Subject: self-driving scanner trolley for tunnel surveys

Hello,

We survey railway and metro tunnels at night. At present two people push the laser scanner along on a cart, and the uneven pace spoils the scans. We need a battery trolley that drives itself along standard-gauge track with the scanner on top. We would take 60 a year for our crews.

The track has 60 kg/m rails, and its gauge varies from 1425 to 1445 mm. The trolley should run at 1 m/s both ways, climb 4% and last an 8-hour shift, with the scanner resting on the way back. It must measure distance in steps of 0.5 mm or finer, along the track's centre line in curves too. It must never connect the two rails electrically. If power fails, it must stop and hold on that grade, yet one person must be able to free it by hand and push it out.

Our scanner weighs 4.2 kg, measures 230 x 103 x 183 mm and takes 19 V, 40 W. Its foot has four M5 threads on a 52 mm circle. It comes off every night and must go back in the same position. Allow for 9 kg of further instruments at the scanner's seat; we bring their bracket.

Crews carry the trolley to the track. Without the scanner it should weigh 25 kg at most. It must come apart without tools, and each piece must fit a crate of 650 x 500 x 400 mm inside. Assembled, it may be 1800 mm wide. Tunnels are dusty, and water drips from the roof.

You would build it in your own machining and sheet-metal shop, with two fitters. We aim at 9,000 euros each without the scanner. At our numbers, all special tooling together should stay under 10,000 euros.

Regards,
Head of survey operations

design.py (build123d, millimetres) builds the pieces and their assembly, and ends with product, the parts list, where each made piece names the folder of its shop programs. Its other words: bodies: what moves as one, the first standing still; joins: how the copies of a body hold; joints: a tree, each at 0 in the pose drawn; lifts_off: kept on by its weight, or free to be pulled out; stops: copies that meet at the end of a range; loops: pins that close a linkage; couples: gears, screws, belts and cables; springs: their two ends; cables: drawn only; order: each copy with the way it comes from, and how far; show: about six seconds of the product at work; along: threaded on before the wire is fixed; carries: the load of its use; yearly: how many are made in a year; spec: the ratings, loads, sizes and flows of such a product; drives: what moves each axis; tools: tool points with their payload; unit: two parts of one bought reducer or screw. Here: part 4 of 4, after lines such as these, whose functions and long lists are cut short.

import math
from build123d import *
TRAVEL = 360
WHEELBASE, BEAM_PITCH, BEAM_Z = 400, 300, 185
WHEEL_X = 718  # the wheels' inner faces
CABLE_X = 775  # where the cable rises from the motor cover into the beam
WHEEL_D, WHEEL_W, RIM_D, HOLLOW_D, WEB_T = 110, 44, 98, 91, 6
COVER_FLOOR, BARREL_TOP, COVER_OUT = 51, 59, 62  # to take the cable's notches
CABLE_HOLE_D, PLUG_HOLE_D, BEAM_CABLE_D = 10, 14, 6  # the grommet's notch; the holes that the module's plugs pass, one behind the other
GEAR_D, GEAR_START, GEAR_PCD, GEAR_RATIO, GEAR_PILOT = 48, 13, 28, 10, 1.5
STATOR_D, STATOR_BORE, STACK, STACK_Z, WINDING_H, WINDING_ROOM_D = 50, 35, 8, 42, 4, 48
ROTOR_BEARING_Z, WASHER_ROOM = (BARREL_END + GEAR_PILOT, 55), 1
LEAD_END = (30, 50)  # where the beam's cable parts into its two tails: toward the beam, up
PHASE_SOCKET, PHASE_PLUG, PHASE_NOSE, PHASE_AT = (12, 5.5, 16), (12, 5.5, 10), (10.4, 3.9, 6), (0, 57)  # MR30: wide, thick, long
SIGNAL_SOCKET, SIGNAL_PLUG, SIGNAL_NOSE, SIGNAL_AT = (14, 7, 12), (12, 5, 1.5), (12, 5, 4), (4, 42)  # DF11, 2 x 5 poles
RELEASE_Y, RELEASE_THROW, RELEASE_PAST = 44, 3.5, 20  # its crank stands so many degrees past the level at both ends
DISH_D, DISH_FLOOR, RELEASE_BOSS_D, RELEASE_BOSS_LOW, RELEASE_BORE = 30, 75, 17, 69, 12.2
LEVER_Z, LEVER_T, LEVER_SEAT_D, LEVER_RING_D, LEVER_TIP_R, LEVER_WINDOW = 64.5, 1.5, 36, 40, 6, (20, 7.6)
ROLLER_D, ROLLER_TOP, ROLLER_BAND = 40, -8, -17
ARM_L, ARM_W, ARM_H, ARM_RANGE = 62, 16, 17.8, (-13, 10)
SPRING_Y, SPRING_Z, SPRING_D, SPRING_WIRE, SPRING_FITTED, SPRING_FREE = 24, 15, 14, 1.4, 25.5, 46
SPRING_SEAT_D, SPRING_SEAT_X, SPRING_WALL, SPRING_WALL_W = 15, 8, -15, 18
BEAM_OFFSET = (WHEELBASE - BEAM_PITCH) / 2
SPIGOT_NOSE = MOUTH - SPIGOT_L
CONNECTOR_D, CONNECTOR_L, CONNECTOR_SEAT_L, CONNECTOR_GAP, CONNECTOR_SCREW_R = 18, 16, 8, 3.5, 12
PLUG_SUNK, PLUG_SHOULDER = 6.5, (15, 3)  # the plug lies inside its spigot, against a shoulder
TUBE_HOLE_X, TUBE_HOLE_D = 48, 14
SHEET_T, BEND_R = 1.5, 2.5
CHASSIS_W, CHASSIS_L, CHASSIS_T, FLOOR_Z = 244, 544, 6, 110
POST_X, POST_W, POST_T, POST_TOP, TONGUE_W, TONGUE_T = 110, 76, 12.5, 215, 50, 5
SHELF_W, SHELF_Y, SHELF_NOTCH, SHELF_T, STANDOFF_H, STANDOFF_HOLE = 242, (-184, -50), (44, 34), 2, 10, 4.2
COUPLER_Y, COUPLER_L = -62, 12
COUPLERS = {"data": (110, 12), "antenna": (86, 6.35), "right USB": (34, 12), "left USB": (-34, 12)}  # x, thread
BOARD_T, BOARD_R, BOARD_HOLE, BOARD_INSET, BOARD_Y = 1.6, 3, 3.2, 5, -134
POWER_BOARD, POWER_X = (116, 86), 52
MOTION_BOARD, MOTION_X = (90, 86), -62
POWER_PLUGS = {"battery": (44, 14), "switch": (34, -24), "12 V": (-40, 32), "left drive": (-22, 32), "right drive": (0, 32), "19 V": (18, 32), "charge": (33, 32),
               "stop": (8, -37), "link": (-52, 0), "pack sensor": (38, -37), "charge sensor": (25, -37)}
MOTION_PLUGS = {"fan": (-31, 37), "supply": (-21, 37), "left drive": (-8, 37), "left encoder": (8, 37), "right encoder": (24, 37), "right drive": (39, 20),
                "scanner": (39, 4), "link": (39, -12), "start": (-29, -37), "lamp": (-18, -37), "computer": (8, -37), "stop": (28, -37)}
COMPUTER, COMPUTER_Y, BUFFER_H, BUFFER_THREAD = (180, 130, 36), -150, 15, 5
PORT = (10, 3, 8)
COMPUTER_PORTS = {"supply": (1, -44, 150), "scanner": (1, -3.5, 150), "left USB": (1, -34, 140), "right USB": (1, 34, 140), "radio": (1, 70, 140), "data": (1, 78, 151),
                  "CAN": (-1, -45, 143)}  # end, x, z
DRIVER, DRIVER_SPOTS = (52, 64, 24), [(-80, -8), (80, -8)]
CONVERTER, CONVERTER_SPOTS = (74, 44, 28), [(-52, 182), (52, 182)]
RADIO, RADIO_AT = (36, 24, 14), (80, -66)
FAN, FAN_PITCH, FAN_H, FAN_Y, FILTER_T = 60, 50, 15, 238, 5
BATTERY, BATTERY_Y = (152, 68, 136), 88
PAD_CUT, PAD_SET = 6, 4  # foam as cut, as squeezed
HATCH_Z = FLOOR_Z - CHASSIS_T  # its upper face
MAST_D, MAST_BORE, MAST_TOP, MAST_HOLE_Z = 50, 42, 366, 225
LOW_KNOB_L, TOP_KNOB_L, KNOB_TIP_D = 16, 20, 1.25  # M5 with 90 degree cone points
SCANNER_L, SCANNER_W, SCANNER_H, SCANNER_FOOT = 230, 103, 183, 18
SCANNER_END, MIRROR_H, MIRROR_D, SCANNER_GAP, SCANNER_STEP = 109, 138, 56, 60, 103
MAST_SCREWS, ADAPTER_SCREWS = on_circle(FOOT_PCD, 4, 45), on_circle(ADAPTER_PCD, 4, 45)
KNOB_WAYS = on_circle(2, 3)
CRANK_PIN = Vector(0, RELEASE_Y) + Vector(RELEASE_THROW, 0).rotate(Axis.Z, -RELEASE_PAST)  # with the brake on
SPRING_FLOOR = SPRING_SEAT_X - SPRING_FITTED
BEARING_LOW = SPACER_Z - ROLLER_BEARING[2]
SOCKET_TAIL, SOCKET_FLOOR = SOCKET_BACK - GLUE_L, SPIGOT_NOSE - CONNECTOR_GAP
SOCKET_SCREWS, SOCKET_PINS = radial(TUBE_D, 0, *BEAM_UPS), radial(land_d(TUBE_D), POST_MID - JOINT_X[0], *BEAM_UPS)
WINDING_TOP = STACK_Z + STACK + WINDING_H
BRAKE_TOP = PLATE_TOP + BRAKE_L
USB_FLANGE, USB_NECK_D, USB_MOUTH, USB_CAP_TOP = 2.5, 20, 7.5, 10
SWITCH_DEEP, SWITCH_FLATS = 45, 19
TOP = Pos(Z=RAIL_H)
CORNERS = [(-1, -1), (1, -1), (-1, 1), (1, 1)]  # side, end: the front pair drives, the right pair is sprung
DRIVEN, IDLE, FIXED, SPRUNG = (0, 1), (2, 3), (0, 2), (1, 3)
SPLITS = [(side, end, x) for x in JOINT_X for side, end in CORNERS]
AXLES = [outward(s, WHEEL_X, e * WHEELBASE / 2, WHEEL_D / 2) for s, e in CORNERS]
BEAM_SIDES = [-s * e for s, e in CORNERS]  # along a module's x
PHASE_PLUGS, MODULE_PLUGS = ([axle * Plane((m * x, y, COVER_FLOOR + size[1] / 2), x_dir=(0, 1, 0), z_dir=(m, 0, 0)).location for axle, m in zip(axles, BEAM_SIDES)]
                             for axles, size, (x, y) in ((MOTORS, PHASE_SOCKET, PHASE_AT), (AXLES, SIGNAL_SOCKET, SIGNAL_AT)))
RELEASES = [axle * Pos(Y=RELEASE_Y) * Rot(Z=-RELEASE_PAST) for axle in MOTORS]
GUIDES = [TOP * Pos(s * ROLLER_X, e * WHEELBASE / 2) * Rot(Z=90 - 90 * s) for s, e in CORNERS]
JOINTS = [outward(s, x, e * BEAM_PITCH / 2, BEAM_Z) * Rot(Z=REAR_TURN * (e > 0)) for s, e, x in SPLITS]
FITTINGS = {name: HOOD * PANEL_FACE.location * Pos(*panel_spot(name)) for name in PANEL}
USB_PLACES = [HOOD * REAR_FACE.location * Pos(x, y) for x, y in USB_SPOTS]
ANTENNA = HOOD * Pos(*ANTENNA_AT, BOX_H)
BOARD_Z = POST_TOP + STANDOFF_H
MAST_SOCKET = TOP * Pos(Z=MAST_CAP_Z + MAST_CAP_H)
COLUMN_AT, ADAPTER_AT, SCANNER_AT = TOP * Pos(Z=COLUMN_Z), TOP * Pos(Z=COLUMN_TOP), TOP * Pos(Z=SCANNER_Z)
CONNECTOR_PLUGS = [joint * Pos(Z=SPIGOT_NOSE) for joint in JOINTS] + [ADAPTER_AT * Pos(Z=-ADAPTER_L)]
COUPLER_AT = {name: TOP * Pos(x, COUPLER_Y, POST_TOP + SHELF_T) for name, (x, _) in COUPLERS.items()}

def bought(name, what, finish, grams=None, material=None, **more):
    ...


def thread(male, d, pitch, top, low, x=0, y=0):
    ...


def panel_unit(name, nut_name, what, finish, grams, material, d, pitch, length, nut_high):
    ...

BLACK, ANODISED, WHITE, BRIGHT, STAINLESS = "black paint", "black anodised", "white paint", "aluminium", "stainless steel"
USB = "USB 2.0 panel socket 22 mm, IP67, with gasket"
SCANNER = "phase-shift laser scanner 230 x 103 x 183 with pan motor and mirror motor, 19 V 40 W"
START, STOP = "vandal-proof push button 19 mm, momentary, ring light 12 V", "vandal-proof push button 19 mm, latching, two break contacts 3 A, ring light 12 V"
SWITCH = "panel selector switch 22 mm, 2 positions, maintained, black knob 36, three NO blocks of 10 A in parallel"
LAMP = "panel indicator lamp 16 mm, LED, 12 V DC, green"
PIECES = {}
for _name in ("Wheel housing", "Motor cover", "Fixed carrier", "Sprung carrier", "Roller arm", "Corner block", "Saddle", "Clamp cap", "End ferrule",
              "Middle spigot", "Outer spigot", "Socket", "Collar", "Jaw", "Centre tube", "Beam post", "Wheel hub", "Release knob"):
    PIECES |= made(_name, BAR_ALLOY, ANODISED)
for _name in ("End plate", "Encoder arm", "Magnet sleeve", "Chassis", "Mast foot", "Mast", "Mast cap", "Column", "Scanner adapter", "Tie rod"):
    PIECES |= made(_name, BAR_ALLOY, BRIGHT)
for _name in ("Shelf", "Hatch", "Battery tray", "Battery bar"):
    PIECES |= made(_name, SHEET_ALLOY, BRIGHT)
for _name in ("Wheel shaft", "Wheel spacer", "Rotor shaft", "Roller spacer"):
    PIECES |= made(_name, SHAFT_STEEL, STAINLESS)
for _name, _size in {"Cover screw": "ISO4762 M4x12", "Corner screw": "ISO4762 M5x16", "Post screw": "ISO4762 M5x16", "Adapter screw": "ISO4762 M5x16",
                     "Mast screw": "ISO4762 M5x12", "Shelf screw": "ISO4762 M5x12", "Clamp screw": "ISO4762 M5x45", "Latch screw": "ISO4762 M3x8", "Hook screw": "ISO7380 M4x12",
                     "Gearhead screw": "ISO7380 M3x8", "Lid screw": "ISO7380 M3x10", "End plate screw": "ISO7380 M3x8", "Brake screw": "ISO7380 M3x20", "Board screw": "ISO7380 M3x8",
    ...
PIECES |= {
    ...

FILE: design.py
    **bought("Computer converter", "DC-DC converter 9 to 18 V in, 12 V 6 A out", BRIGHT, 140, "aluminium"),
    **bought("Scanner converter", "DC-DC converter 9 to 18 V in, 19 V 4 A out", BRIGHT, 140, "aluminium"),
    **bought("Radio", "Wi-Fi and Bluetooth radio module, USB, 5 V 1 W", BRIGHT, 25, "aluminium"),
    **bought("Fan", "brushless fan 60 square, 15 thick, 12 V 1.5 W", "black plastic", 41, "pbt, glass-filled"),
    **bought("Battery", "lithium-ion battery pack 4S14P, 16.8 V 44.8 Ah, 25 A, with protection board and thermistor", "blue plastic", 2900, "lithium cells"),
    **panel_unit("Power lamp", "Lamp nut", LAMP, "nickel", 22, "nickel brass", 16, 1, 24, 2.5), **bought("Lamp lens", LAMP, "#c8f0d0 plastic", 0.4, "pc"),
    **panel_unit("Start button", "Start nut", START, STAINLESS, 25, "stainless steel 304", 19, 1, 16, 3), **bought("Start light", START, "#8fd0ff plastic", 0.2, "pc"),
    **panel_unit("Stop button", "Stop nut", STOP, STAINLESS, 25, "stainless steel 304", 19, 1, 16, 3), **bought("Stop light", STOP, "white plastic", 0.2, "pc"),
    **panel_unit("Main switch", "Switch nut", SWITCH, "black plastic", 19, "pa6", 22, 1.5, 12, 4), **bought("Switch contacts", SWITCH, "grey plastic", 42, "pa6"),
    **panel_unit("Charge socket", "Panel socket nut", "M12 panel socket, T-coded, 4 poles, 12 A, IP67 unmated", "dark grey paint", 6, "zinc alloy", 12, 1, 10, 2),
    **bought("Data socket", "M12 panel socket, D-coded, Ethernet, IP67 unmated", "nickel", 6, "zinc alloy", threads=[thread(True, 12, 1, 0, -10)]),
    **bought("Data coupler", "M12 bulkhead coupler, D-coded, Ethernet", "nickel", 15, "zinc alloy", threads=[thread(True, 12, 1, 0, -COUPLER_L)]),
    **bought("USB coupler", "M12 bulkhead coupler, A-coded, shielded, for USB 2.0", "nickel", 15, "zinc alloy", threads=[thread(True, 12, 1, 0, -COUPLER_L)]),
    **bought("Coupler nut", "panel nut M12 x 1", "nickel", 1.3, "nickel brass", threads=[thread(False, 12, 1, -SHELF_T, -SHELF_T - 2)]),
    **bought("Antenna coupler", "SMA bulkhead coupler, 1/4-36", "brass", 5, "brass", threads=[thread(True, 6.35, 0.706, 0, -COUPLER_L)]),
    **bought("Antenna coupler nut", "SMA panel nut 1/4-36", "brass", 0.4, "brass", threads=[thread(False, 6.35, 0.706, -SHELF_T, -SHELF_T - 2)]),
    **bought("USB socket", USB, "black plastic", 14, "pa6", threads=[thread(True, 22, 1.5, 0, -12), thread(True, USB_NECK_D, 1, USB_FLANGE, USB_MOUTH)]),
    **bought("USB nut", "panel nut M22 x 1.5", "nickel", 4.9, "nickel brass", threads=[thread(False, 22, 1.5, -SHEET_T, -SHEET_T - 4)]),
    **bought("USB cap", "screw cap M20 x 1 with seal, for a USB panel socket", "black plastic", 2.5, "pa6", threads=[thread(False, USB_NECK_D, 1, USB_FLANGE, USB_MOUTH + 0.5)]),
    **panel_unit("Antenna", "Antenna nut", "dome antenna 2.4 GHz, M10 stud", "white plastic", 10, "abs", 10, 1, 12, 3),
    **bought("Column knob", "knurled thumb screw M5 x 16, cone point, black plastic head 20", "black plastic", 6, "stainless steel 303", threads=[thread(True, 5, 0.8, 0, -LOW_KNOB_L)]),
    **bought("Scanner knob", "knurled thumb screw M5 x 20, cone point, black plastic head 20", "black plastic", 7, "stainless steel 303", threads=[thread(True, 5, 0.8, 0, -TOP_KNOB_L)]),
    **bought("Scanner foot", SCANNER, BRIGHT, 350, "aluminium", threads=[thread(False, 5, 0.8, 0, 11, x, y) for x, y in ADAPTER_SCREWS]),
    **bought("Scanner body", SCANNER, "#a9b2b6 paint", 3400, "aluminium"), **bought("Scanner front cover", SCANNER, "#1745b5 plastic", 80, "abs"),
    **bought("Scanner rear cover", SCANNER, "dark grey plastic", 70, "abs"), **bought("Scanner screen", SCANNER, "#b8d4e6 plastic", 30, "glass"),
    **bought("Scanner button", SCANNER, "#b8d4e6 plastic", 0.7, "pc"),
    **bought("Scanner window", SCANNER, "#20303a plastic", 10, "glass"), **bought("Scanner mirror", SCANNER, "chrome", 260, "aluminium"),
}


def of(name, index=0, each=1):
    """The copies of a piece that belong to the index-th module, joint or other set."""
    return [f"{name}-{index * each + k + 1}" for k in range(each)]


def one(name, index=0):
    return of(name, index)[0]


def unit(names, index=0):
    return [one(name, index) for name in names]


def rings(name, index):
    return unit((f"{name} bearing inner", f"{name} bearing outer"), index)


def point(frame, x=0, y=0, z=0):
    return [round(v, 3) for v in (frame * Pos(x, y, z)).position]


def way(frame, x=0, y=0, z=1):
    return [round(b - a, 3) for a, b in zip(point(frame), point(frame, x, y, z))]


def put(copies, source=None, travel=40, **more):
    step = {"put": [copies] if isinstance(copies, str) else copies, **more}
    return step | {"from": list(source), "travel": travel} if source else step


def group(name, *steps):
    return {"group": name, "steps": list(steps)}


ABOVE, BELOW, FRONT, REAR = (0, 0, 1), (0, 0, -1), (0, -1, 0), (0, 1, 0)


def roller_group(i):
    return group(f"roller {i + 1}", put(one("Guide roller", i)), put(one("Roller pin", i), ABOVE, 25), put(rings("Roller", i), ABOVE, 45),
                 put(one("Roller circlip", i), ABOVE, 40), put(one("Roller spacer", i), ABOVE, 40))


def carrier_groups(i):
    k, keeper = i // 2, [put(of("Carrier dowel", i, 2), ABOVE, 20), put(one("Catch keeper", i), FRONT, 20), put(of("Keeper screw", i, 2), FRONT, 20)]
    if i in FIXED:
        return [roller_group(i), group(f"carrier {i + 1}", put(one("Fixed carrier", k)), *keeper, put(f"@roller {i + 1}", BELOW))]
    low, high = of("Arm bush", k, 2)
    return [roller_group(i),
            group(f"arm {i + 1}", put(one("Roller arm", k)), put(low, BELOW, 15), put(high, ABOVE, 15), put(one("Stop dowel", k), ABOVE, 15), put(f"@roller {i + 1}", BELOW)),
            group(f"carrier {i + 1}", put(one("Sprung carrier", k)), *keeper, put(one("Roller spring", k), (1, 0, 0), 50), put(f"@arm {i + 1}", BELOW), put(one("Arm pivot", k), BELOW))]


def module_groups(i):
    out, back, n = (CORNERS[i][0], 0, 0), (-CORNERS[i][0], 0, 0), i + 1
    groups, pins = carrier_groups(i), put(of("Drive pin", i, 2), back, 15)
    groups += [group(f"shaft {n}", put(one("Wheel shaft", i)), put(rings("Wheel", 2 * i), back, 20), put(rings("Wheel", 2 * i + 1), out, 40)),
               group(f"wheel {n}", put(one("Wheel hub", i)), put(one("Tyre", i), in_place="poured"),  # injected round the hub in its mould
                     put(of("Wheel pin", i, 2), out, 50))]
    if i in DRIVEN:
        groups.append(group(f"rotor {n}", put(one("Rotor shaft", i)), put(one("Motor rotor", i), back), put(rings("Rotor", 2 * i), back, 20), put(rings("Rotor", 2 * i + 1), out, 25)))
        inside = [put(unit(("Gearhead", "Gearhead output", "Gearhead sun"), i), back, 20), put(of("Gearhead screw", i, 4), out, 60), pins,
                  put(unit(("Stator", "Windings", "Hall board"), i), out, 50), put(f"@rotor {n}", out, 60), put(one("Rotor washer", i), out, 25),
                  put(one("End plate", i), out), put(of("End plate screw", i, 3), out), put(one("Lead sleeve", i), out, 30), put(unit(("Brake", "Brake disc", "Brake lever"), i), out),
                  put(one("Magnet sleeve", i), out, 10), put(one("Encoder magnet", i), out, 10), put(one("Motor encoder", i), out, 20), put(of("Brake screw", i, 3), out)]
        inside.insert(0, put(one("Phase socket", i), out))
        groups.append(group(f"drive lid {n}", put(one("Drive lid", i)), put(f"@release {n}", out, 25), put(one("Release circlip", i), back, 15)))
        groups.insert(0, group(f"release {n}", put(one("Release knob", i)), put(one("Release O-ring", i), back, 15)))
    else:
        groups.append(group(f"encoder arm {n}", put(one("Encoder arm", i - 2)), pins))
        inside = [put(unit(("Distance encoder", "Distance encoder shaft"), i - 2), back, 20), put(of("Gearhead screw", i, 4), out, 60),
                  put(f"@encoder arm {n}", back, 15), put(one("Arm set screw", i - 2), ABOVE, 15)]
    return groups + [
        group(f"cover {n}", put(one("Motor cover", i)), put(one("Module socket", i), out), *inside),
        group(f"module {n}", put(one("Wheel housing", i)), put(f"@shaft {n}", back, 75), put(one("Bore circlip", i), back, 15), put(one("Sealing cap", i), back, 10),
              put(one("Lip seal", i), out, 65), put(one("Wheel spacer", i), out, 65), put(f"@wheel {n}", out, 55), put(one("Wheel washer", i), out, 45),
              put(one("Wheel screw", i), out, 55), put(one("Coupling ring", i), out, 45),
              put(of("Cover dowel", i, 2), out, 15), put(f"@cover {n}", out, 45), put(of("Cover screw", i, 4), out, 50), put(of("Corner dowel", i, 2), ABOVE, 15), put(f"@carrier {n}", BELOW),
              put([*unit(("Catch base", "Catch lever", "Catch bail"), i), *of("Catch spring", i, 2)], path=[[0, 0, -4.5], [0, -30, 0]]), put(of("Catch screw", i, 2), REAR, 70))]


def closing_steps(i):
    """The outer length brings its lead with the plugs on: they pass the corner block and are plugged in before the lid is shut."""
    out, driven = (CORNERS[i][0], 0, 0), i in DRIVEN
    plugs = unit(("Module plug", "Phase plug")[:1 + driven], i)
    return [put(plugs, path=[way(MODULE_PLUGS[i], z=20), [30 * out[0], 0, 0]]), put(unit(("Cable grommet", "Blind grommet"), i), out, 15),
            put(one("Lid gasket", i), out, 25), put(f"@drive lid {i + 1}" if driven else one("Cover lid", i - 2), out, 25), put(of("Lid screw", i, 6), out, 30)]


def socket_groups(j):
    """Key, plug and screws go in with sealant."""
    out, spare = (SPLITS[j][0], 0, 0), way(JOINTS[j] * SOCKET_SCREWS[SPLITS[j][1] < 0])
    return [group(f"collar {j + 1}", put(one("Collar", j)), put(one("Latch hook", j), FRONT, 20), put(of("Hook screw", j, 2), FRONT, 25)),
            group(f"socket {j + 1}", put(one("Socket", j)), put(one("Key dowel", j), way(JOINTS[j], 0, -1, 0), 12), put(one("Socket plug", j), spare, 10),
                  put(one("Connector socket", j), out, 70), put(one("Connector screw", j), out, 60), put(f"@collar {j + 1}", ABOVE, 30), put(one("Collar screw", j), ABOVE, 15))]


def latch_steps(j):
    """With the beam pushed home. Each latch's nuts are set so that it pulls 700 N past centre."""
    return [put(one("Jaw", j), BELOW, 30), put(one("Jaw pin", j), (SPLITS[j][0], 0, 0), 40),
            put(unit(("Latch base", "Latch lever", "Latch bolt", "Latch grip"), j), path=[[0, 0, 4.5], [0, -30, 0]]), put(of("Latch screw", j, 2), FRONT, 30)]


def spigot_steps(name, i, j):
    nose = (-SPLITS[j][0], 0, 0)
    return [put(one(name, i)), put(one("Joint O-ring", j), nose, 50), put(one("Connector plug", j), nose, 25), put(one("Plug set screw", j), way(JOINTS[j], 0, 1, 0), 10)]


def beam_groups(i):
    """Each length cures in a jig, plugged between a master socket and spigot, which set it straight and its keys in line.
    Its lead is drawn in afterwards, and the crimped contacts are then pushed into their connectors."""
    out = (CORNERS[i][0], 0, 0)
    return [group(f"middle length {i + 1}", *spigot_steps("Middle spigot", i, i), put(one("Middle tube", i), out, 45), put(f"@socket {i + 5}", out, 45)),
            group(f"outer length {i + 1}", *spigot_steps("Outer spigot", i, i + 4), put(one("Outer tube", i), out, 45), put(one("End ferrule", i), out, 45),
                  put(one("Corner sleeve", i), BELOW, 20))]


def side_group(k):
    """The blocks cure on the tube while dowelled to one flat jig. The clamps are tightened with both spigots in the jig's master sockets."""
    steps = [put(one("Side tube", k))]
    for i in (k, k + 2):
        steps += [put(one("Corner block", i), (0, CORNERS[i][1], 0), 55)]
    for i in (k, k + 2):
        steps += [put(f"@module {i + 1}", BELOW, 20), put(of("Corner screw", i, 4), ABOVE), put(of("Saddle", i, 2), ABOVE, 20),
                  put(f"@outer length {i + 1}", ABOVE), put(of("Clamp cap", i, 2), ABOVE), put(of("Clamp screw", i, 4), ABOVE, 60), *closing_steps(i)]
    return group(f"side frame {k + 1}", *steps)


def centre_group(k):
    """It cures with its posts dowelled to the plate that is the chassis's drill jig, and its sockets on that plate's master spigots."""
    left, right = 2 * k, 2 * k + 1
    return group(f"centre beam {k + 1}", put(one("Centre tube", k)), put(of("Tube sleeve", k, 2), (REAR, ABOVE)[k], 10),
                 put(one("Beam post", left), (-1, 0, 0)), put(one("Beam post", right), (1, 0, 0)),
                 put(f"@socket {left + 1}", (-1, 0, 0), 45), put(f"@socket {right + 1}", (1, 0, 0), 45), put(of("Post pin", k, 2), ABOVE, 20))


def fitted(frame, body, nut_copy):
    return [put(body, way(frame), 50), put(nut_copy, way(frame, z=-1), 45)]


# Every screw without a lock nut or patch goes in with medium thread locker, and the posts are bedded in liquid gasket. The knobs stay dry.
ORDER = [
    *[g for i in range(4) for g in module_groups(i)], *[g for j in range(8) for g in socket_groups(j)], *[g for i in range(4) for g in beam_groups(i)],
    side_group(0), side_group(1), centre_group(0), centre_group(1),
    group("hood", put("Hood-1"), put("Hood side-1", (-1, 0, 0), 20), put("Hood side-2", (1, 0, 0), 20),
          put(of("Service standoff", 0, 8), (1, 0, 0), 10), put(of("Service standoff", 1, 8), (-1, 0, 0), 10),
          *fitted(FITTINGS["lamp"], unit(("Power lamp", "Lamp lens")), "Lamp nut-1"), *fitted(FITTINGS["start"], unit(("Start button", "Start light")), "Start nut-1"),
          *fitted(FITTINGS["stop"], unit(("Stop button", "Stop light")), "Stop nut-1"), *fitted(FITTINGS["switch"], "Main switch-1", "Switch nut-1"),
          put("Switch contacts-1", way(FITTINGS["switch"], z=-1), 20),
          *fitted(FITTINGS["data"], ["Charge socket-1", "Data socket-1"], of("Panel socket nut", 0, 2)), *fitted(USB_PLACES[0], of("USB socket", 0, 2), of("USB nut", 0, 2)),
          put(of("USB cap", 0, 2), way(USB_PLACES[0]), 10), *fitted(ANTENNA, "Antenna-1", "Antenna nut-1"),
          *[put(one("Post gasket", i), (-s, 0, 0), 10) for i, (s, _) in enumerate(CORNERS)]),
    group("shelf", put("Shelf-1"), put(of("Standoff", 0, 8), BELOW, 15),
          *fitted(COUPLER_AT["data"], ["Data coupler-1", *of("USB coupler", 0, 2)], of("Coupler nut", 0, 3)), *fitted(COUPLER_AT["antenna"], "Antenna coupler-1", "Antenna coupler nut-1")),
    group("battery", put("Hatch-1"), put("Battery tray-1", ABOVE, 10), put(of("Tie rod", 0, 2), ABOVE), put(of("Rod screw", 0, 2), BELOW, 20),
          put("Battery pad-1", ABOVE, 150), put("Battery-1", ABOVE, 150), put("Battery pad-2", ABOVE, 10), put("Battery bar-1", ABOVE, 10), put(of("Rod screw", 1, 2), ABOVE, 20)),
    group("column", put("Column-1"), put(["Column key-1", "Adapter dowel-1"], REAR, 25)),
    group("scanner", put(unit(("Scanner foot", "Scanner body", "Scanner front cover", "Scanner rear cover", "Scanner screen", "Scanner window", "Scanner button", "Scanner mirror"))),
          put("Scanner adapter-1", BELOW, 20), put(of("Adapter screw", 0, 4), BELOW, 50), put("Connector plug-9", BELOW, 25), put("Plug set screw-9", REAR, 25)),
    put("Chassis-1"), put("Floor seal-1", in_place="wound"), put(["Foot dowel-1", *of("Post dowel", 0, 4)], ABOVE, 10), put("Mast foot-1", ABOVE, 15), put(of("Mast screw", 0, 4), ABOVE),
    put("Mast-1", ABOVE), put("Mast cap-1", ABOVE, 20), put(["Foot pin-1", "Cap pin-1", "Mast sleeve-1"], FRONT, 15), put("Connector socket-9", ABOVE, 25), put("Connector screw-9", ABOVE, 20),
    put(of("Buffer", 0, 4), ABOVE, 20), put(of("Buffer nut", 0, 4), BELOW, 15),
    put(of("Motor driver", 0, 2) + unit(("Computer converter", "Scanner converter", "Radio", "Fan")), ABOVE),
    put(of("Unit screw", 0, 10) + of("Fan screw", 0, 4), ABOVE), put("@centre beam 1", ABOVE, 70), put("@centre beam 2", ABOVE, 70), put(of("Post screw", 0, 8), BELOW, 25),
    put("Computer-1", FRONT, 200), put(of("Computer screw", 0, 4), ABOVE),
    put("@shelf", ABOVE, 15), put(of("Shelf screw", 0, 4), ABOVE, 25), put(unit(("Power board", "Motion board")), ABOVE, 15), put(of("Board screw", 0, 8), ABOVE, 15),
    put("@hood", ABOVE, 280), put(of("Hood screw", 0, 2) + of("Hood screw", 2, 2), (-1, 0, 0), 20), put(of("Hood screw", 1, 2) + of("Hood screw", 3, 2), (1, 0, 0), 20),
    put("@battery", BELOW, 170), put(of("Hatch screw", 0, 6), BELOW, 20), put(["Fan filter-1", "Vent filter-1"], BELOW, 15),
    *[put(of(name, k, each), (side, 0, 0), 15) for k, side in enumerate((-1, 1))  # once panel and battery are plugged in through the openings
      for name, each in (("Service gasket", 1), ("Service cover", 1), ("Service screw", 8))],
    *[put(f"@middle length {i + 1}", (s, 0, 0), 65) for i, (s, _) in enumerate(CORNERS)], put("@side frame 1", (-1, 0, 0), 65), put("@side frame 2", (1, 0, 0), 65),
    *[step for j in range(8) for step in latch_steps(j)],
    put("Mast seal-1", ABOVE, 65), put("@column", ABOVE, 60), *[put(one("Column knob", k), (x, y, 0), 20) for k, (x, y) in enumerate(KNOB_WAYS)],
    put("@scanner", ABOVE, 45), put("Scanner knob-1", FRONT, 25),
    put(of("Rail", 0, 2), BELOW, 50),  # the trolley is lowered straight on the rails, and the rollers' cones swing the arms in
]

SIDES, RELEASE_RANGE = ("left", "right"), (0, 180 + 2 * RELEASE_PAST)
NAMES = ("front left", "front right", "rear left", "rear right")
MOVING = {"scanner head": unit(("Scanner body", "Scanner front cover", "Scanner rear cover", "Scanner screen", "Scanner window", "Scanner button")), "mirror": ["Scanner mirror-1"]}
JOINS, HINGES = [["Hood-1", "Hood side-1", "weld"], ["Hood-1", "Hood side-2", "weld"]], []  # TIG corner seams, ground flush
JOINS += [["Mast-1", "Mast foot-1", "glue"], ["Mast cap-1", "Mast-1", "glue"], ["Mast sleeve-1", "Mast-1", "glue"],
          ["Column key-1", "Column-1", "press"], ["Adapter dowel-1", "Column-1", "press"],
          ["Foot dowel-1", "Chassis-1", "press"], ["Foot pin-1", "Mast foot-1", "press"], ["Cap pin-1", "Mast cap-1", "press"]]
JOINS += [[pin, "Chassis-1", "press"] for pin in of("Post dowel", 0, 4)]
JOINS += [[standoff, "Shelf-1", "press"] for standoff in of("Standoff", 0, 8)]
JOINS += [[standoff, one("Hood side", k), "press"] for k in range(2) for standoff in of("Service standoff", k, 8)]  # clinched before the hood is welded and coated
JOINS += [["Battery pad-1", "Battery tray-1", "glue"], ["Battery pad-2", "Battery bar-1", "glue"], ["Floor seal-1", "Chassis-1", "glue"]]  # self-adhesive
JOINS += [[mat, "Chassis-1", "glue"] for mat in ("Fan filter-1", "Vent filter-1")]  # they peel off from below to be changed

def join(copies, to, how):
    JOINS.extend([copy, to, how] for copy in ([copies] if isinstance(copies, str) else copies))


def hinge(name, on, at, axis, **more):
    HINGES.append({"name": name, "type": "hinge", "on": on, "moves": name, "at": at, "axis": list(axis), **more})


for _i, _name in enumerate(NAMES):
    _housing, _shaft, _cover, _k = one("Wheel housing", _i), one("Wheel shaft", _i), one("Motor cover", _i), _i // 2
    _driven = [one("Gearhead output", _i)] if _i in DRIVEN else unit(("Encoder arm", "Arm set screw", "Distance encoder shaft"), _i - 2)
    MOVING[f"{_name} wheel"] = [_shaft, *unit(("Wheel spacer", "Wheel hub", "Tyre", "Wheel washer", "Wheel screw", "Coupling ring"), _i), *of("Wheel bearing inner", _i, 2),
                                *of("Wheel pin", _i, 2), *of("Drive pin", _i, 2), *_driven]
    MOVING[f"{_name} roller"] = unit(("Guide roller", "Roller bearing outer", "Roller circlip"), _i)
    hinge(f"{_name} wheel", "frame", point(AXLES[_i]), (1, 0, 0))
    join(of("Wheel bearing inner", _i, 2), _shaft, "press")
    join([*of("Cover dowel", _i, 2), *of("Corner dowel", _i, 2), *unit(("Lip seal", "Sealing cap"), _i)], _housing, "press")
    join(one("Tyre", _i), one("Wheel hub", _i), "overmould")
    join(of("Wheel pin", _i, 2), one("Wheel hub", _i), "press")
    join(of("Drive pin", _i, 2), _driven[0], "press")
    join(unit(("Module socket", "Phase socket")[:1 + (_i in DRIVEN)], _i), _cover, "glue")
    join(one("Roller bearing outer", _i), one("Guide roller", _i), "press")
    join(of("Carrier dowel", _i, 2), one("Fixed carrier" if _i in FIXED else "Sprung carrier", _k), "press")
    join(one("Corner block", _i), one("Side tube", _i % 2), "glue")
    join(one("Corner sleeve", _i), one("End ferrule", _i), "glue")
    join(one("Post gasket", _i), one("Hood side", _i % 2), "glue")
    join(one("Post pin", _i), one("Beam post", _i), "press")
    join(one("Tube sleeve", _i), one("Centre tube", _k), "glue")
    join(unit(("Middle spigot",), _i) + [one("Socket", _i + 4)], one("Middle tube", _i), "glue")
    join(unit(("Outer spigot", "End ferrule"), _i), one("Outer tube", _i), "glue")
    join(unit(("Beam post", "Socket"), _i), one("Centre tube", _k), "glue")
    if _i in DRIVEN:
        MOVING[f"{_name} rotor"] = [*unit(("Rotor shaft", "Motor rotor", "Gearhead sun", "Brake disc", "Magnet sleeve", "Encoder magnet"), _i), *of("Rotor bearing inner", _i, 2)]
        hinge(f"{_name} rotor", "frame", point(AXLES[_i], z=STACK_Z), (1, 0, 0))
        join(of("Rotor bearing inner", _i, 2), one("Rotor shaft", _i), "press")
        join(unit(("Motor rotor", "Magnet sleeve"), _i), one("Rotor shaft", _i), "glue")
        join(one("Encoder magnet", _i), one("Magnet sleeve", _i), "glue")
        join(one("Stator", _i), _cover, "glue")
        join(one("Lead sleeve", _i), one("End plate", _i), "glue")
        MOVING[f"{_name} release"], MOVING[f"{_name} lever"] = unit(("Release knob", "Release O-ring", "Release circlip"), _i), [one("Brake lever", _i)]
        hinge(f"{_name} release", "frame", point(RELEASES[_i], z=DISH_FLOOR), way(AXLES[_i]), range=list(RELEASE_RANGE), holds_by=unit(("Release O-ring", "Drive lid"), _i))
        hinge(f"{_name} lever", "frame", point(AXLES[_i], z=LEVER_Z), way(AXLES[_i]))
    if _i in SPRUNG:
        MOVING[f"{_name} arm"] = [*unit(("Roller arm", "Stop dowel"), _k), *of("Arm bush", _k, 2), *unit(("Roller pin", "Roller spacer", "Roller bearing inner"), _i)]
        hinge(f"{_name} arm", "frame", point(GUIDES[_i], 0, ARM_L, SPRING_Z), ABOVE, range=list(ARM_RANGE))
        join([one("Stop dowel", _k), *of("Arm bush", _k, 2)], one("Roller arm", _k), "press")
    hinge(f"{_name} roller", f"{_name} arm" if _i in SPRUNG else "frame", point(GUIDES[_i], z=BEARING_LOW), ABOVE)
for _j in range(8):
    join(one("Jaw pin", _j), one("Collar", _j), "press")
    join(one("Latch grip", _j), one("Latch lever", _j), "glue")  # as it is sold
    join(one("Key dowel", _j), one("Socket", _j), "press")
hinge("scanner head", "frame", point(SCANNER_AT, z=SCANNER_FOOT), ABOVE, range=[-180, 180])
hinge("mirror", "scanner head", point(SCANNER_AT, z=MIRROR_H), (0, 1, 0))

_moving = {copy for copies in MOVING.values() for copy in copies}
FRAME = [copy for step in ORDER for s in step.get("steps", [step]) for copy in s["put"] if copy[0] != "@" and copy not in _moving and not copy.startswith("Rail")]


def cable(d, *corners, finish="black rubber"):
    """Straight runs through the corners, each bent at a little over three diameters."""
    corners = [Vector(c) for c in corners]
    runs = [(b - a).normalized() for a, b in zip(corners, corners[1:])]
    through = [(corners[0], runs[0])]
    for corner, before, after in zip(corners[1:], runs, runs[1:]):
        half = math.radians(before.get_angle(after)) / 2
        radius = 3.2 * d
        through += [(corner - before * radius * math.tan(half), before),
                    (corner + (after - before).normalized() * radius * (1 / math.cos(half) - 1), (before + after).normalized()),
                    (corner + after * radius * math.tan(half), after)]
    through.append((corners[-1], runs[-1]))
    return {"d": d, "finish": finish, "through": [["frame", [round(v, 2) for v in at], [round(v, 3) for v in heading]] for at, heading in through]}


def at(x, y, z):
    return point(TOP, x, y, z)


def plug(board, name, level):
    """A board's plug, and the point over it where its cable turns."""
    middle, plugs = (POWER_X, POWER_PLUGS) if board == "power" else (MOTION_X, MOTION_PLUGS)
    return [at(middle + plugs[name][0], BOARD_Y + plugs[name][1], z) for z in (BOARD_Z + BOARD_T, level)]


def behind(frame, long, free, x=0):
    """The way into the back of a panel fitting."""
    return [point(frame, x, 0, -long - free), point(frame, x, 0, -long)]


def driver(side, x, level):
    return [at(side * x, DRIVER_SPOTS[0][1] - DRIVER[1] / 2 + 5, z) for z in (level, FLOOR_Z + DRIVER[2])]


def converter(x, level):
    """Over the battery and the rear beam, and down under the hood's back."""
    y = CONVERTER_SPOTS[0][1] + CONVERTER[1] / 2 - 5
    return [at(x, BATTERY_Y + 40, level), at(x, y, BEAM_Z), at(x, y, FLOOR_Z + CONVERTER[2])]


def computer(name, free):
    """The way into one of the computer's sockets."""
    end, x, z = COMPUTER_PORTS[name]
    return [at(x, COMPUTER_Y + end * (COMPUTER[1] / 2 + PORT[1] + y), z) for y in (free, 0)]


def coupled(name, level):
    """The way into a coupler on the shelf, from above or from below."""
    top = POST_TOP + SHELF_T
    return [at(COUPLERS[name][0], COUPLER_Y, z) for z in (level, top + math.copysign(COUPLER_L, level - top))]


def mast(x, z):
    """In through the mast's hole and up to the scanner's socket."""
    return [at(x, -MAST_D, MAST_HOLE_Z + z), at(x, -z, MAST_HOLE_Z + z), point(MAST_SOCKET, x, -z, -CONNECTOR_L)]


def beam_cables(i, d, start):
    """From the box through the three lengths of a half beam into the wheel module. Outside the box all lengths have the same cable."""
    side, end = CORNERS[i]
    inner, outer, y = JOINTS[i], JOINTS[i + 4], end * BEAM_PITCH / 2
    socket_back, plug_back = SOCKET_FLOOR - CONNECTOR_L, SPIGOT_NOSE + PLUG_SUNK + CONNECTOR_L
    return [cable(d, *start, at(side * TUBE_HOLE_X, y, BEAM_Z), point(inner, z=socket_back)),
            cable(BEAM_CABLE_D, point(inner, z=plug_back), point(outer, z=socket_back)),
            cable(BEAM_CABLE_D, point(outer, z=plug_back), at(side * CABLE_X, y, BEAM_Z), *inside(i, (BEAM_OFFSET, *LEAD_AT[1:]), LEAD_AT))]


def inside(i, *corners):
    """Points in a wheel module, with x toward its beam."""
    return [point(AXLES[i], BEAM_SIDES[i] * x, y, z) for x, y, z in corners]


def tail(i, d, frame, long):
    """From the end of the beam cable's jacket to the back of a plug."""
    heading = way(frame, z=-1)
    return {"d": d, "finish": "black rubber", "through": [["frame", inside(i, LEAD_AT)[0], heading], ["frame", point(frame, z=long), heading]]}


def into(i, size, spot, x, y=0):
    """The way into the back of a socket on the cover's floor."""
    return inside(i, *[(u, spot[1] + y, COVER_FLOOR + size[1] / 2) for u in (x, spot[0] - size[2])])


LEAD_AT = (*LEAD_END, CABLE_X - WHEEL_X)
RED, GREY = "red rubber", "grey rubber"
BATTERY_LEAD, BATTERY_TOP, HALL_TOP = (20, BATTERY_Y - 27), HATCH_Z + SHEET_T + PAD_SET + BATTERY[2], WINDING_TOP + 1.2
PORT_FREE = COUPLER_Y - COMPUTER_Y - COMPUTER[1] / 2 - PORT[1]
CABLES = [
    cable(6, *plug("power", "battery", 274), at(96, -70, 274), at(*BATTERY_LEAD, 272), at(*BATTERY_LEAD, BATTERY_TOP), finish=RED),  # out of the pack's top, so that it leads through the opening
    cable(6, plug("power", "switch", 0)[0], *behind(FITTINGS["switch"], SWITCH_DEEP, 26), finish=RED),
    cable(4, *behind(FITTINGS["charge"], 16, 16)[::-1], at(-10, -218, 192), at(-10, -200, 300), *plug("power", "charge", 300)[::-1], finish=RED),
    cable(2, *plug("power", "pack sensor", 284), at(104, -70, 284), at(BATTERY_LEAD[0] + 8, BATTERY_LEAD[1], 282), at(BATTERY_LEAD[0] + 8, BATTERY_LEAD[1], BATTERY_TOP)),
    cable(2, *behind(FITTINGS["charge"], 16, 10, 3.2)[::-1], at(-4, -222, 198), at(-4, -204, 262), *plug("power", "charge sensor", 262)[::-1]),
    cable(4, *plug("power", "left drive", 290), *driver(-1, 80, 290), finish=RED),
    cable(4, *plug("power", "right drive", 260), *driver(1, 80, 260), finish=RED),
    cable(4, *plug("power", "12 V", 276), at(-60, -20, 276), *converter(-60, 262), finish=RED),
    cable(4, *plug("power", "19 V", 268), *converter(60, 262), finish=RED),
    cable(2.5, *plug("power", "stop", 252), at(60, -196, 252), *behind(FITTINGS["stop"], 30, 10, -5)),
    cable(2.5, *plug("motion", "stop", 246), at(40, -200, 226), *behind(FITTINGS["stop"], 30, 20, 0)[:1], point(FITTINGS["stop"], 0, 0, -30)),
    cable(4, at(-80, 160, 126), at(-80, 146, 126), at(-102, 134, 150), at(-102, 40, 150), at(-44, 10, 150), computer("supply", 0)[1], finish=RED),
    cable(4, at(80, 160, 126), at(80, 146, 126), at(102, 134, 150), at(102, 40, 150), at(44, 10, 150), at(40, -45, 170), at(20, -72, 212), *mast(3.5, -2), finish=RED),
    cable(3, *plug("motion", "supply", 266), at(-70, -40, 266), *converter(-72, 262), finish=RED),
    cable(2.5, *plug("motion", "fan", 258), at(-93, 128, 258), at(-93, 215, 170), at(-60, FAN_Y, 118), at(-FAN / 2, FAN_Y, 118)),
    cable(2.5, plug("motion", "lamp", 0)[0], *behind(FITTINGS["lamp"], 26, 30)),
    cable(3.5, *plug("motion", "left drive", 248), *driver(-1, 98, 248), finish=GREY),
    cable(3.5, *plug("motion", "right drive", 250), at(0, -85, 250), *driver(1, 98, 246), finish=GREY),
    cable(3, *plug("motion", "computer", 250), at(-45, -200, 250), *computer("CAN", 17), finish=GREY),
    cable(3, *plug("motion", "scanner", 258), at(-12, -72, 258), *mast(0, 4), finish=GREY),
    cable(3, *plug("power", "link", 242), *plug("motion", "link", 242)[::-1], finish=GREY),
    cable(2.5, *plug("motion", "start", 252), at(-95, -196, 252), *behind(FITTINGS["start"], 30, 10)),
    cable(4, *behind(FITTINGS["data"], 16, 16)[::-1], at(112, -215, 200), at(112, -200, 250), *coupled("data", 250), finish=GREY),
    cable(4, *coupled("data", 188)[::-1], at(COMPUTER_PORTS["data"][1], COUPLER_Y + 8, 178), *computer("data", PORT_FREE + 8), finish=GREY),
    cable(4, *computer("scanner", 32)[::-1], *mast(-3.5, -2), finish="blue rubber"),
    *[cable(3.5, *behind(usb, 24, 10)[::-1], at(COUPLERS[name][0], 60, 259), *coupled(name, 257)) for usb, name in zip(USB_PLACES, ("right USB", "left USB"))],
    *[cable(3.5, coupled(name, 0)[1], *computer(name, PORT_FREE)) for name in ("right USB", "left USB")],
    cable(3, at(COMPUTER_PORTS["radio"][1], RADIO_AT[1], FLOOR_Z + RADIO[2]), *computer("radio", 16)),
    cable(2, *behind(ANTENNA, 12, 20)[::-1], at(COUPLERS["antenna"][0], COUPLER_Y, 284), coupled("antenna", 284)[1]),
    cable(2, coupled("antenna", 0)[1], at(COUPLERS["antenna"][0], COUPLER_Y, FLOOR_Z + RADIO[2])),
    cable(8, point(CONNECTOR_PLUGS[-1], z=PLUG_SUNK + CONNECTOR_L), point(SCANNER_AT)),
]
for _i in DRIVEN:
    _side = CORNERS[_i][0]
    CABLES += beam_cables(_i, BEAM_CABLE_D, [*driver(_side, 62, BEAM_Z)[::-1], at(_side * TUBE_HOLE_X, -90, BEAM_Z)])
    CABLES += [tail(_i, 3.5, PHASE_PLUGS[_i], PHASE_PLUG[2]), tail(_i, 3, MODULE_PLUGS[_i], SIGNAL_PLUG[2]),
               cable(3.5, *inside(_i, (-1.3, 22.7, HALL_TOP), (-1.3, 22.7, 71), (-40, 23, 68)), *into(_i, PHASE_SOCKET, PHASE_AT, -36)),
               cable(2, *inside(_i, (1.9, 22.5, HALL_TOP), (1.9, 22.5, 76), (-25, 23, 74.5)), *into(_i, SIGNAL_SOCKET, SIGNAL_AT, -25)),
               cable(2, *inside(_i, (-16.5, 9.5, BRAKE_TOP + 2.2), (-29, 17, 73.5), (-29, 28, 72.5)), *into(_i, SIGNAL_SOCKET, SIGNAL_AT, -28, 4)),
               cable(2, *inside(_i, (-17, 9.5, 68), (-25, 14, 66)), *into(_i, SIGNAL_SOCKET, SIGNAL_AT, -23, -4))]
for _i in IDLE:
    _side = CORNERS[_i][0]
    CABLES += beam_cables(_i, 4, [*plug("motion", f"{SIDES[_i - 2]} encoder", 283), at(_side * TUBE_HOLE_X, -20, 283), at(_side * TUBE_HOLE_X, 110, 270), at(_side * TUBE_HOLE_X, BEAM_PITCH / 2, 240)])
    CABLES += [tail(_i, 3, MODULE_PLUGS[_i], SIGNAL_PLUG[2]),
               cable(3, *inside(_i, (0, 0, ROTOR_BEARING_Z[0]), (0, 0, 70), (-24, 20, 72)), *into(_i, SIGNAL_SOCKET, SIGNAL_AT, -26))]


def run(mm):
    wheel, roller = math.degrees(mm / (WHEEL_D / 2)), math.degrees(mm / (ROLLER_D / 2))
    return {"travel": mm, **{f"{name} wheel": round(-wheel, 1) for name in NAMES}, **{f"{name} roller": round(-s * roller, 1) for name, (s, _) in zip(NAMES, CORNERS)}}


product = {
    "name": "Self-propelled tunnel scanning trolley",
    "yearly": 60,
    "pieces": PIECES,
    "bodies": {"track": of("Rail", 0, 2), "frame": FRAME, **MOVING},
    "joins": JOINS,
    "joints": [{"name": "travel", "type": "slide", "on": "track", "moves": "frame", "at": point(TOP), "axis": [0, 1, 0], "range": [-TRAVEL, TRAVEL], "lifts_off": True}, *HINGES],
    "couples": [{"follows": f"{NAMES[i]} rotor", "drive": f"{NAMES[i]} wheel", "ratio": GEAR_RATIO, "between": unit(("Gearhead sun", "Gearhead output"), i), "unit": True} for i in DRIVEN],
    "stops": [{"joint": f"{NAMES[i]} arm", "at": at, "between": unit(("Stop dowel", "Sprung carrier"), i // 2)} for i in SPRUNG for at in ARM_RANGE]
             + [{"joint": f"{NAMES[i]} release", "at": at, "between": unit(("Release knob", "Brake lever"), i)} for i in DRIVEN for at in RELEASE_RANGE],
    "loops": [{"between": [f"{NAMES[i]} lever", f"{NAMES[i]} release"], "type": "slot", "at": point(AXLES[i], CRANK_PIN.X, CRANK_PIN.Y, LEVER_Z), "axis": way(AXLES[i]),
               "along": way(AXLES[i], *CRANK_PIN.normalized())} for i in DRIVEN],
    "springs": [{"copy": one("Roller spring", i // 2), "from": ["frame", point(GUIDES[i], SPRING_FLOOR, SPRING_Y, SPRING_Z)],
                 "to": [f"{NAMES[i]} arm", point(GUIDES[i], SPRING_SEAT_X, SPRING_Y, SPRING_Z)]} for i in SPRUNG],
    # 0.25 N m x 10 x 0.9 rated
    "drives": [*[{"joint": f"{NAMES[i]} wheel", "by": unit(("Stator", "Motor rotor"), i), "rated": 2.2, "peak": 3.3, "speed": 1045, "brake": True} for i in DRIVEN],
               {"joint": "scanner head", "by": ["Scanner foot-1", "Scanner body-1"], "rated": 1, "peak": 2, "speed": 30},
               {"joint": "mirror", "by": ["Scanner body-1", "Scanner mirror-1"], "rated": 0.05, "peak": 0.1, "speed": 97 * 360}],
    "tools": [{"on": "Scanner adapter-1", "at": point(SCANNER_AT), "payload_kg": 9}],
    "carries": [{"on": ["Scanner adapter-1"], "newtons": 90}],
    # Supply: the pack gives 12 to 16.8 V, 25 A, through the 20 A fuse and the main switch to the power board's bus.
    #   Charging: 16.8 V 5 A by the T-coded socket on the left, an ideal diode (22 mV, 0.1 W) and a 7.5 A fuse; the socket is dead without its charger, and takes no data lead.
    #     Its other two poles take the pack's thermistor to the charger, which works only from 0 to 45 C.
    #   Drives: bus, 10 A fuse, relay and soft-start transistor each; a driver is set to draw 6 A at most. One pole of the stop button drops the relays, the other the
    #     transistors and the brakes' supply. The motion board sees each relay drop, and arms the transistors again only then, when the start button is pressed.
    #   12 V 6 A: bus, 7.5 A fuse, computer converter; computer 2.5 A, and through a 2 A resettable fuse the motion board, 1.1 A with brakes, fan and lamp.
    #   19 V 4 A: bus, 7.5 A fuse, scanner converter; scanner 2.1 A, up the mast beside its Ethernet and the distance pulses.
    #   5 V and 3.3 V 0.1 A: made on the motion board, for the controller and the CAN bus. A second 5 V regulator feeds each distance encoder through a 0.1 A resettable fuse.
    # Each motor (6.8 A rated, 10 A peak) with its Hall sensors, encoder and brake (12 V 0.4 A): its driver, by the 14-core cable in the front beam.
    #   In the module the phases part at a 15 A plug, and the other ten cores at a 2 A plug; the last pole of the beam's connectors is the screen.
    #   The motion board sends the driver CAN and the switched brake supply in one cable. A brake that is lifted by hand opens its driver's enable input.
    # Each distance encoder: a clamped and filtered Schmitt input of the motion board, by the cable in the rear beam.
    # Data socket, USB sockets, radio and the motion board's CAN: the computer, which starts with its supply. The fan blows in through its filter.
    # Every lead of the hood ends on top of the shelf, at a board or a coupler, where the side openings reach it.
    "cables": CABLES,
    "order": ORDER,
    "show": [{"move": {"scanner head": 180, "mirror": 360}, "seconds": 1.2}, {"move": {"scanner head": 0, "mirror": 720}, "seconds": 1.2},
             {"move": {**run(-TRAVEL), "mirror": 2160}, "seconds": 1.4}, {"move": {**run(TRAVEL), "mirror": 5040}, "seconds": 2.6, "steady": True}],
    "spec": {"grams": 25000 + 4200, "size": [1600, 550, 630], "volts": 16.8, "watts": 80, "run_hours": 8},  # trolley and scanner
}
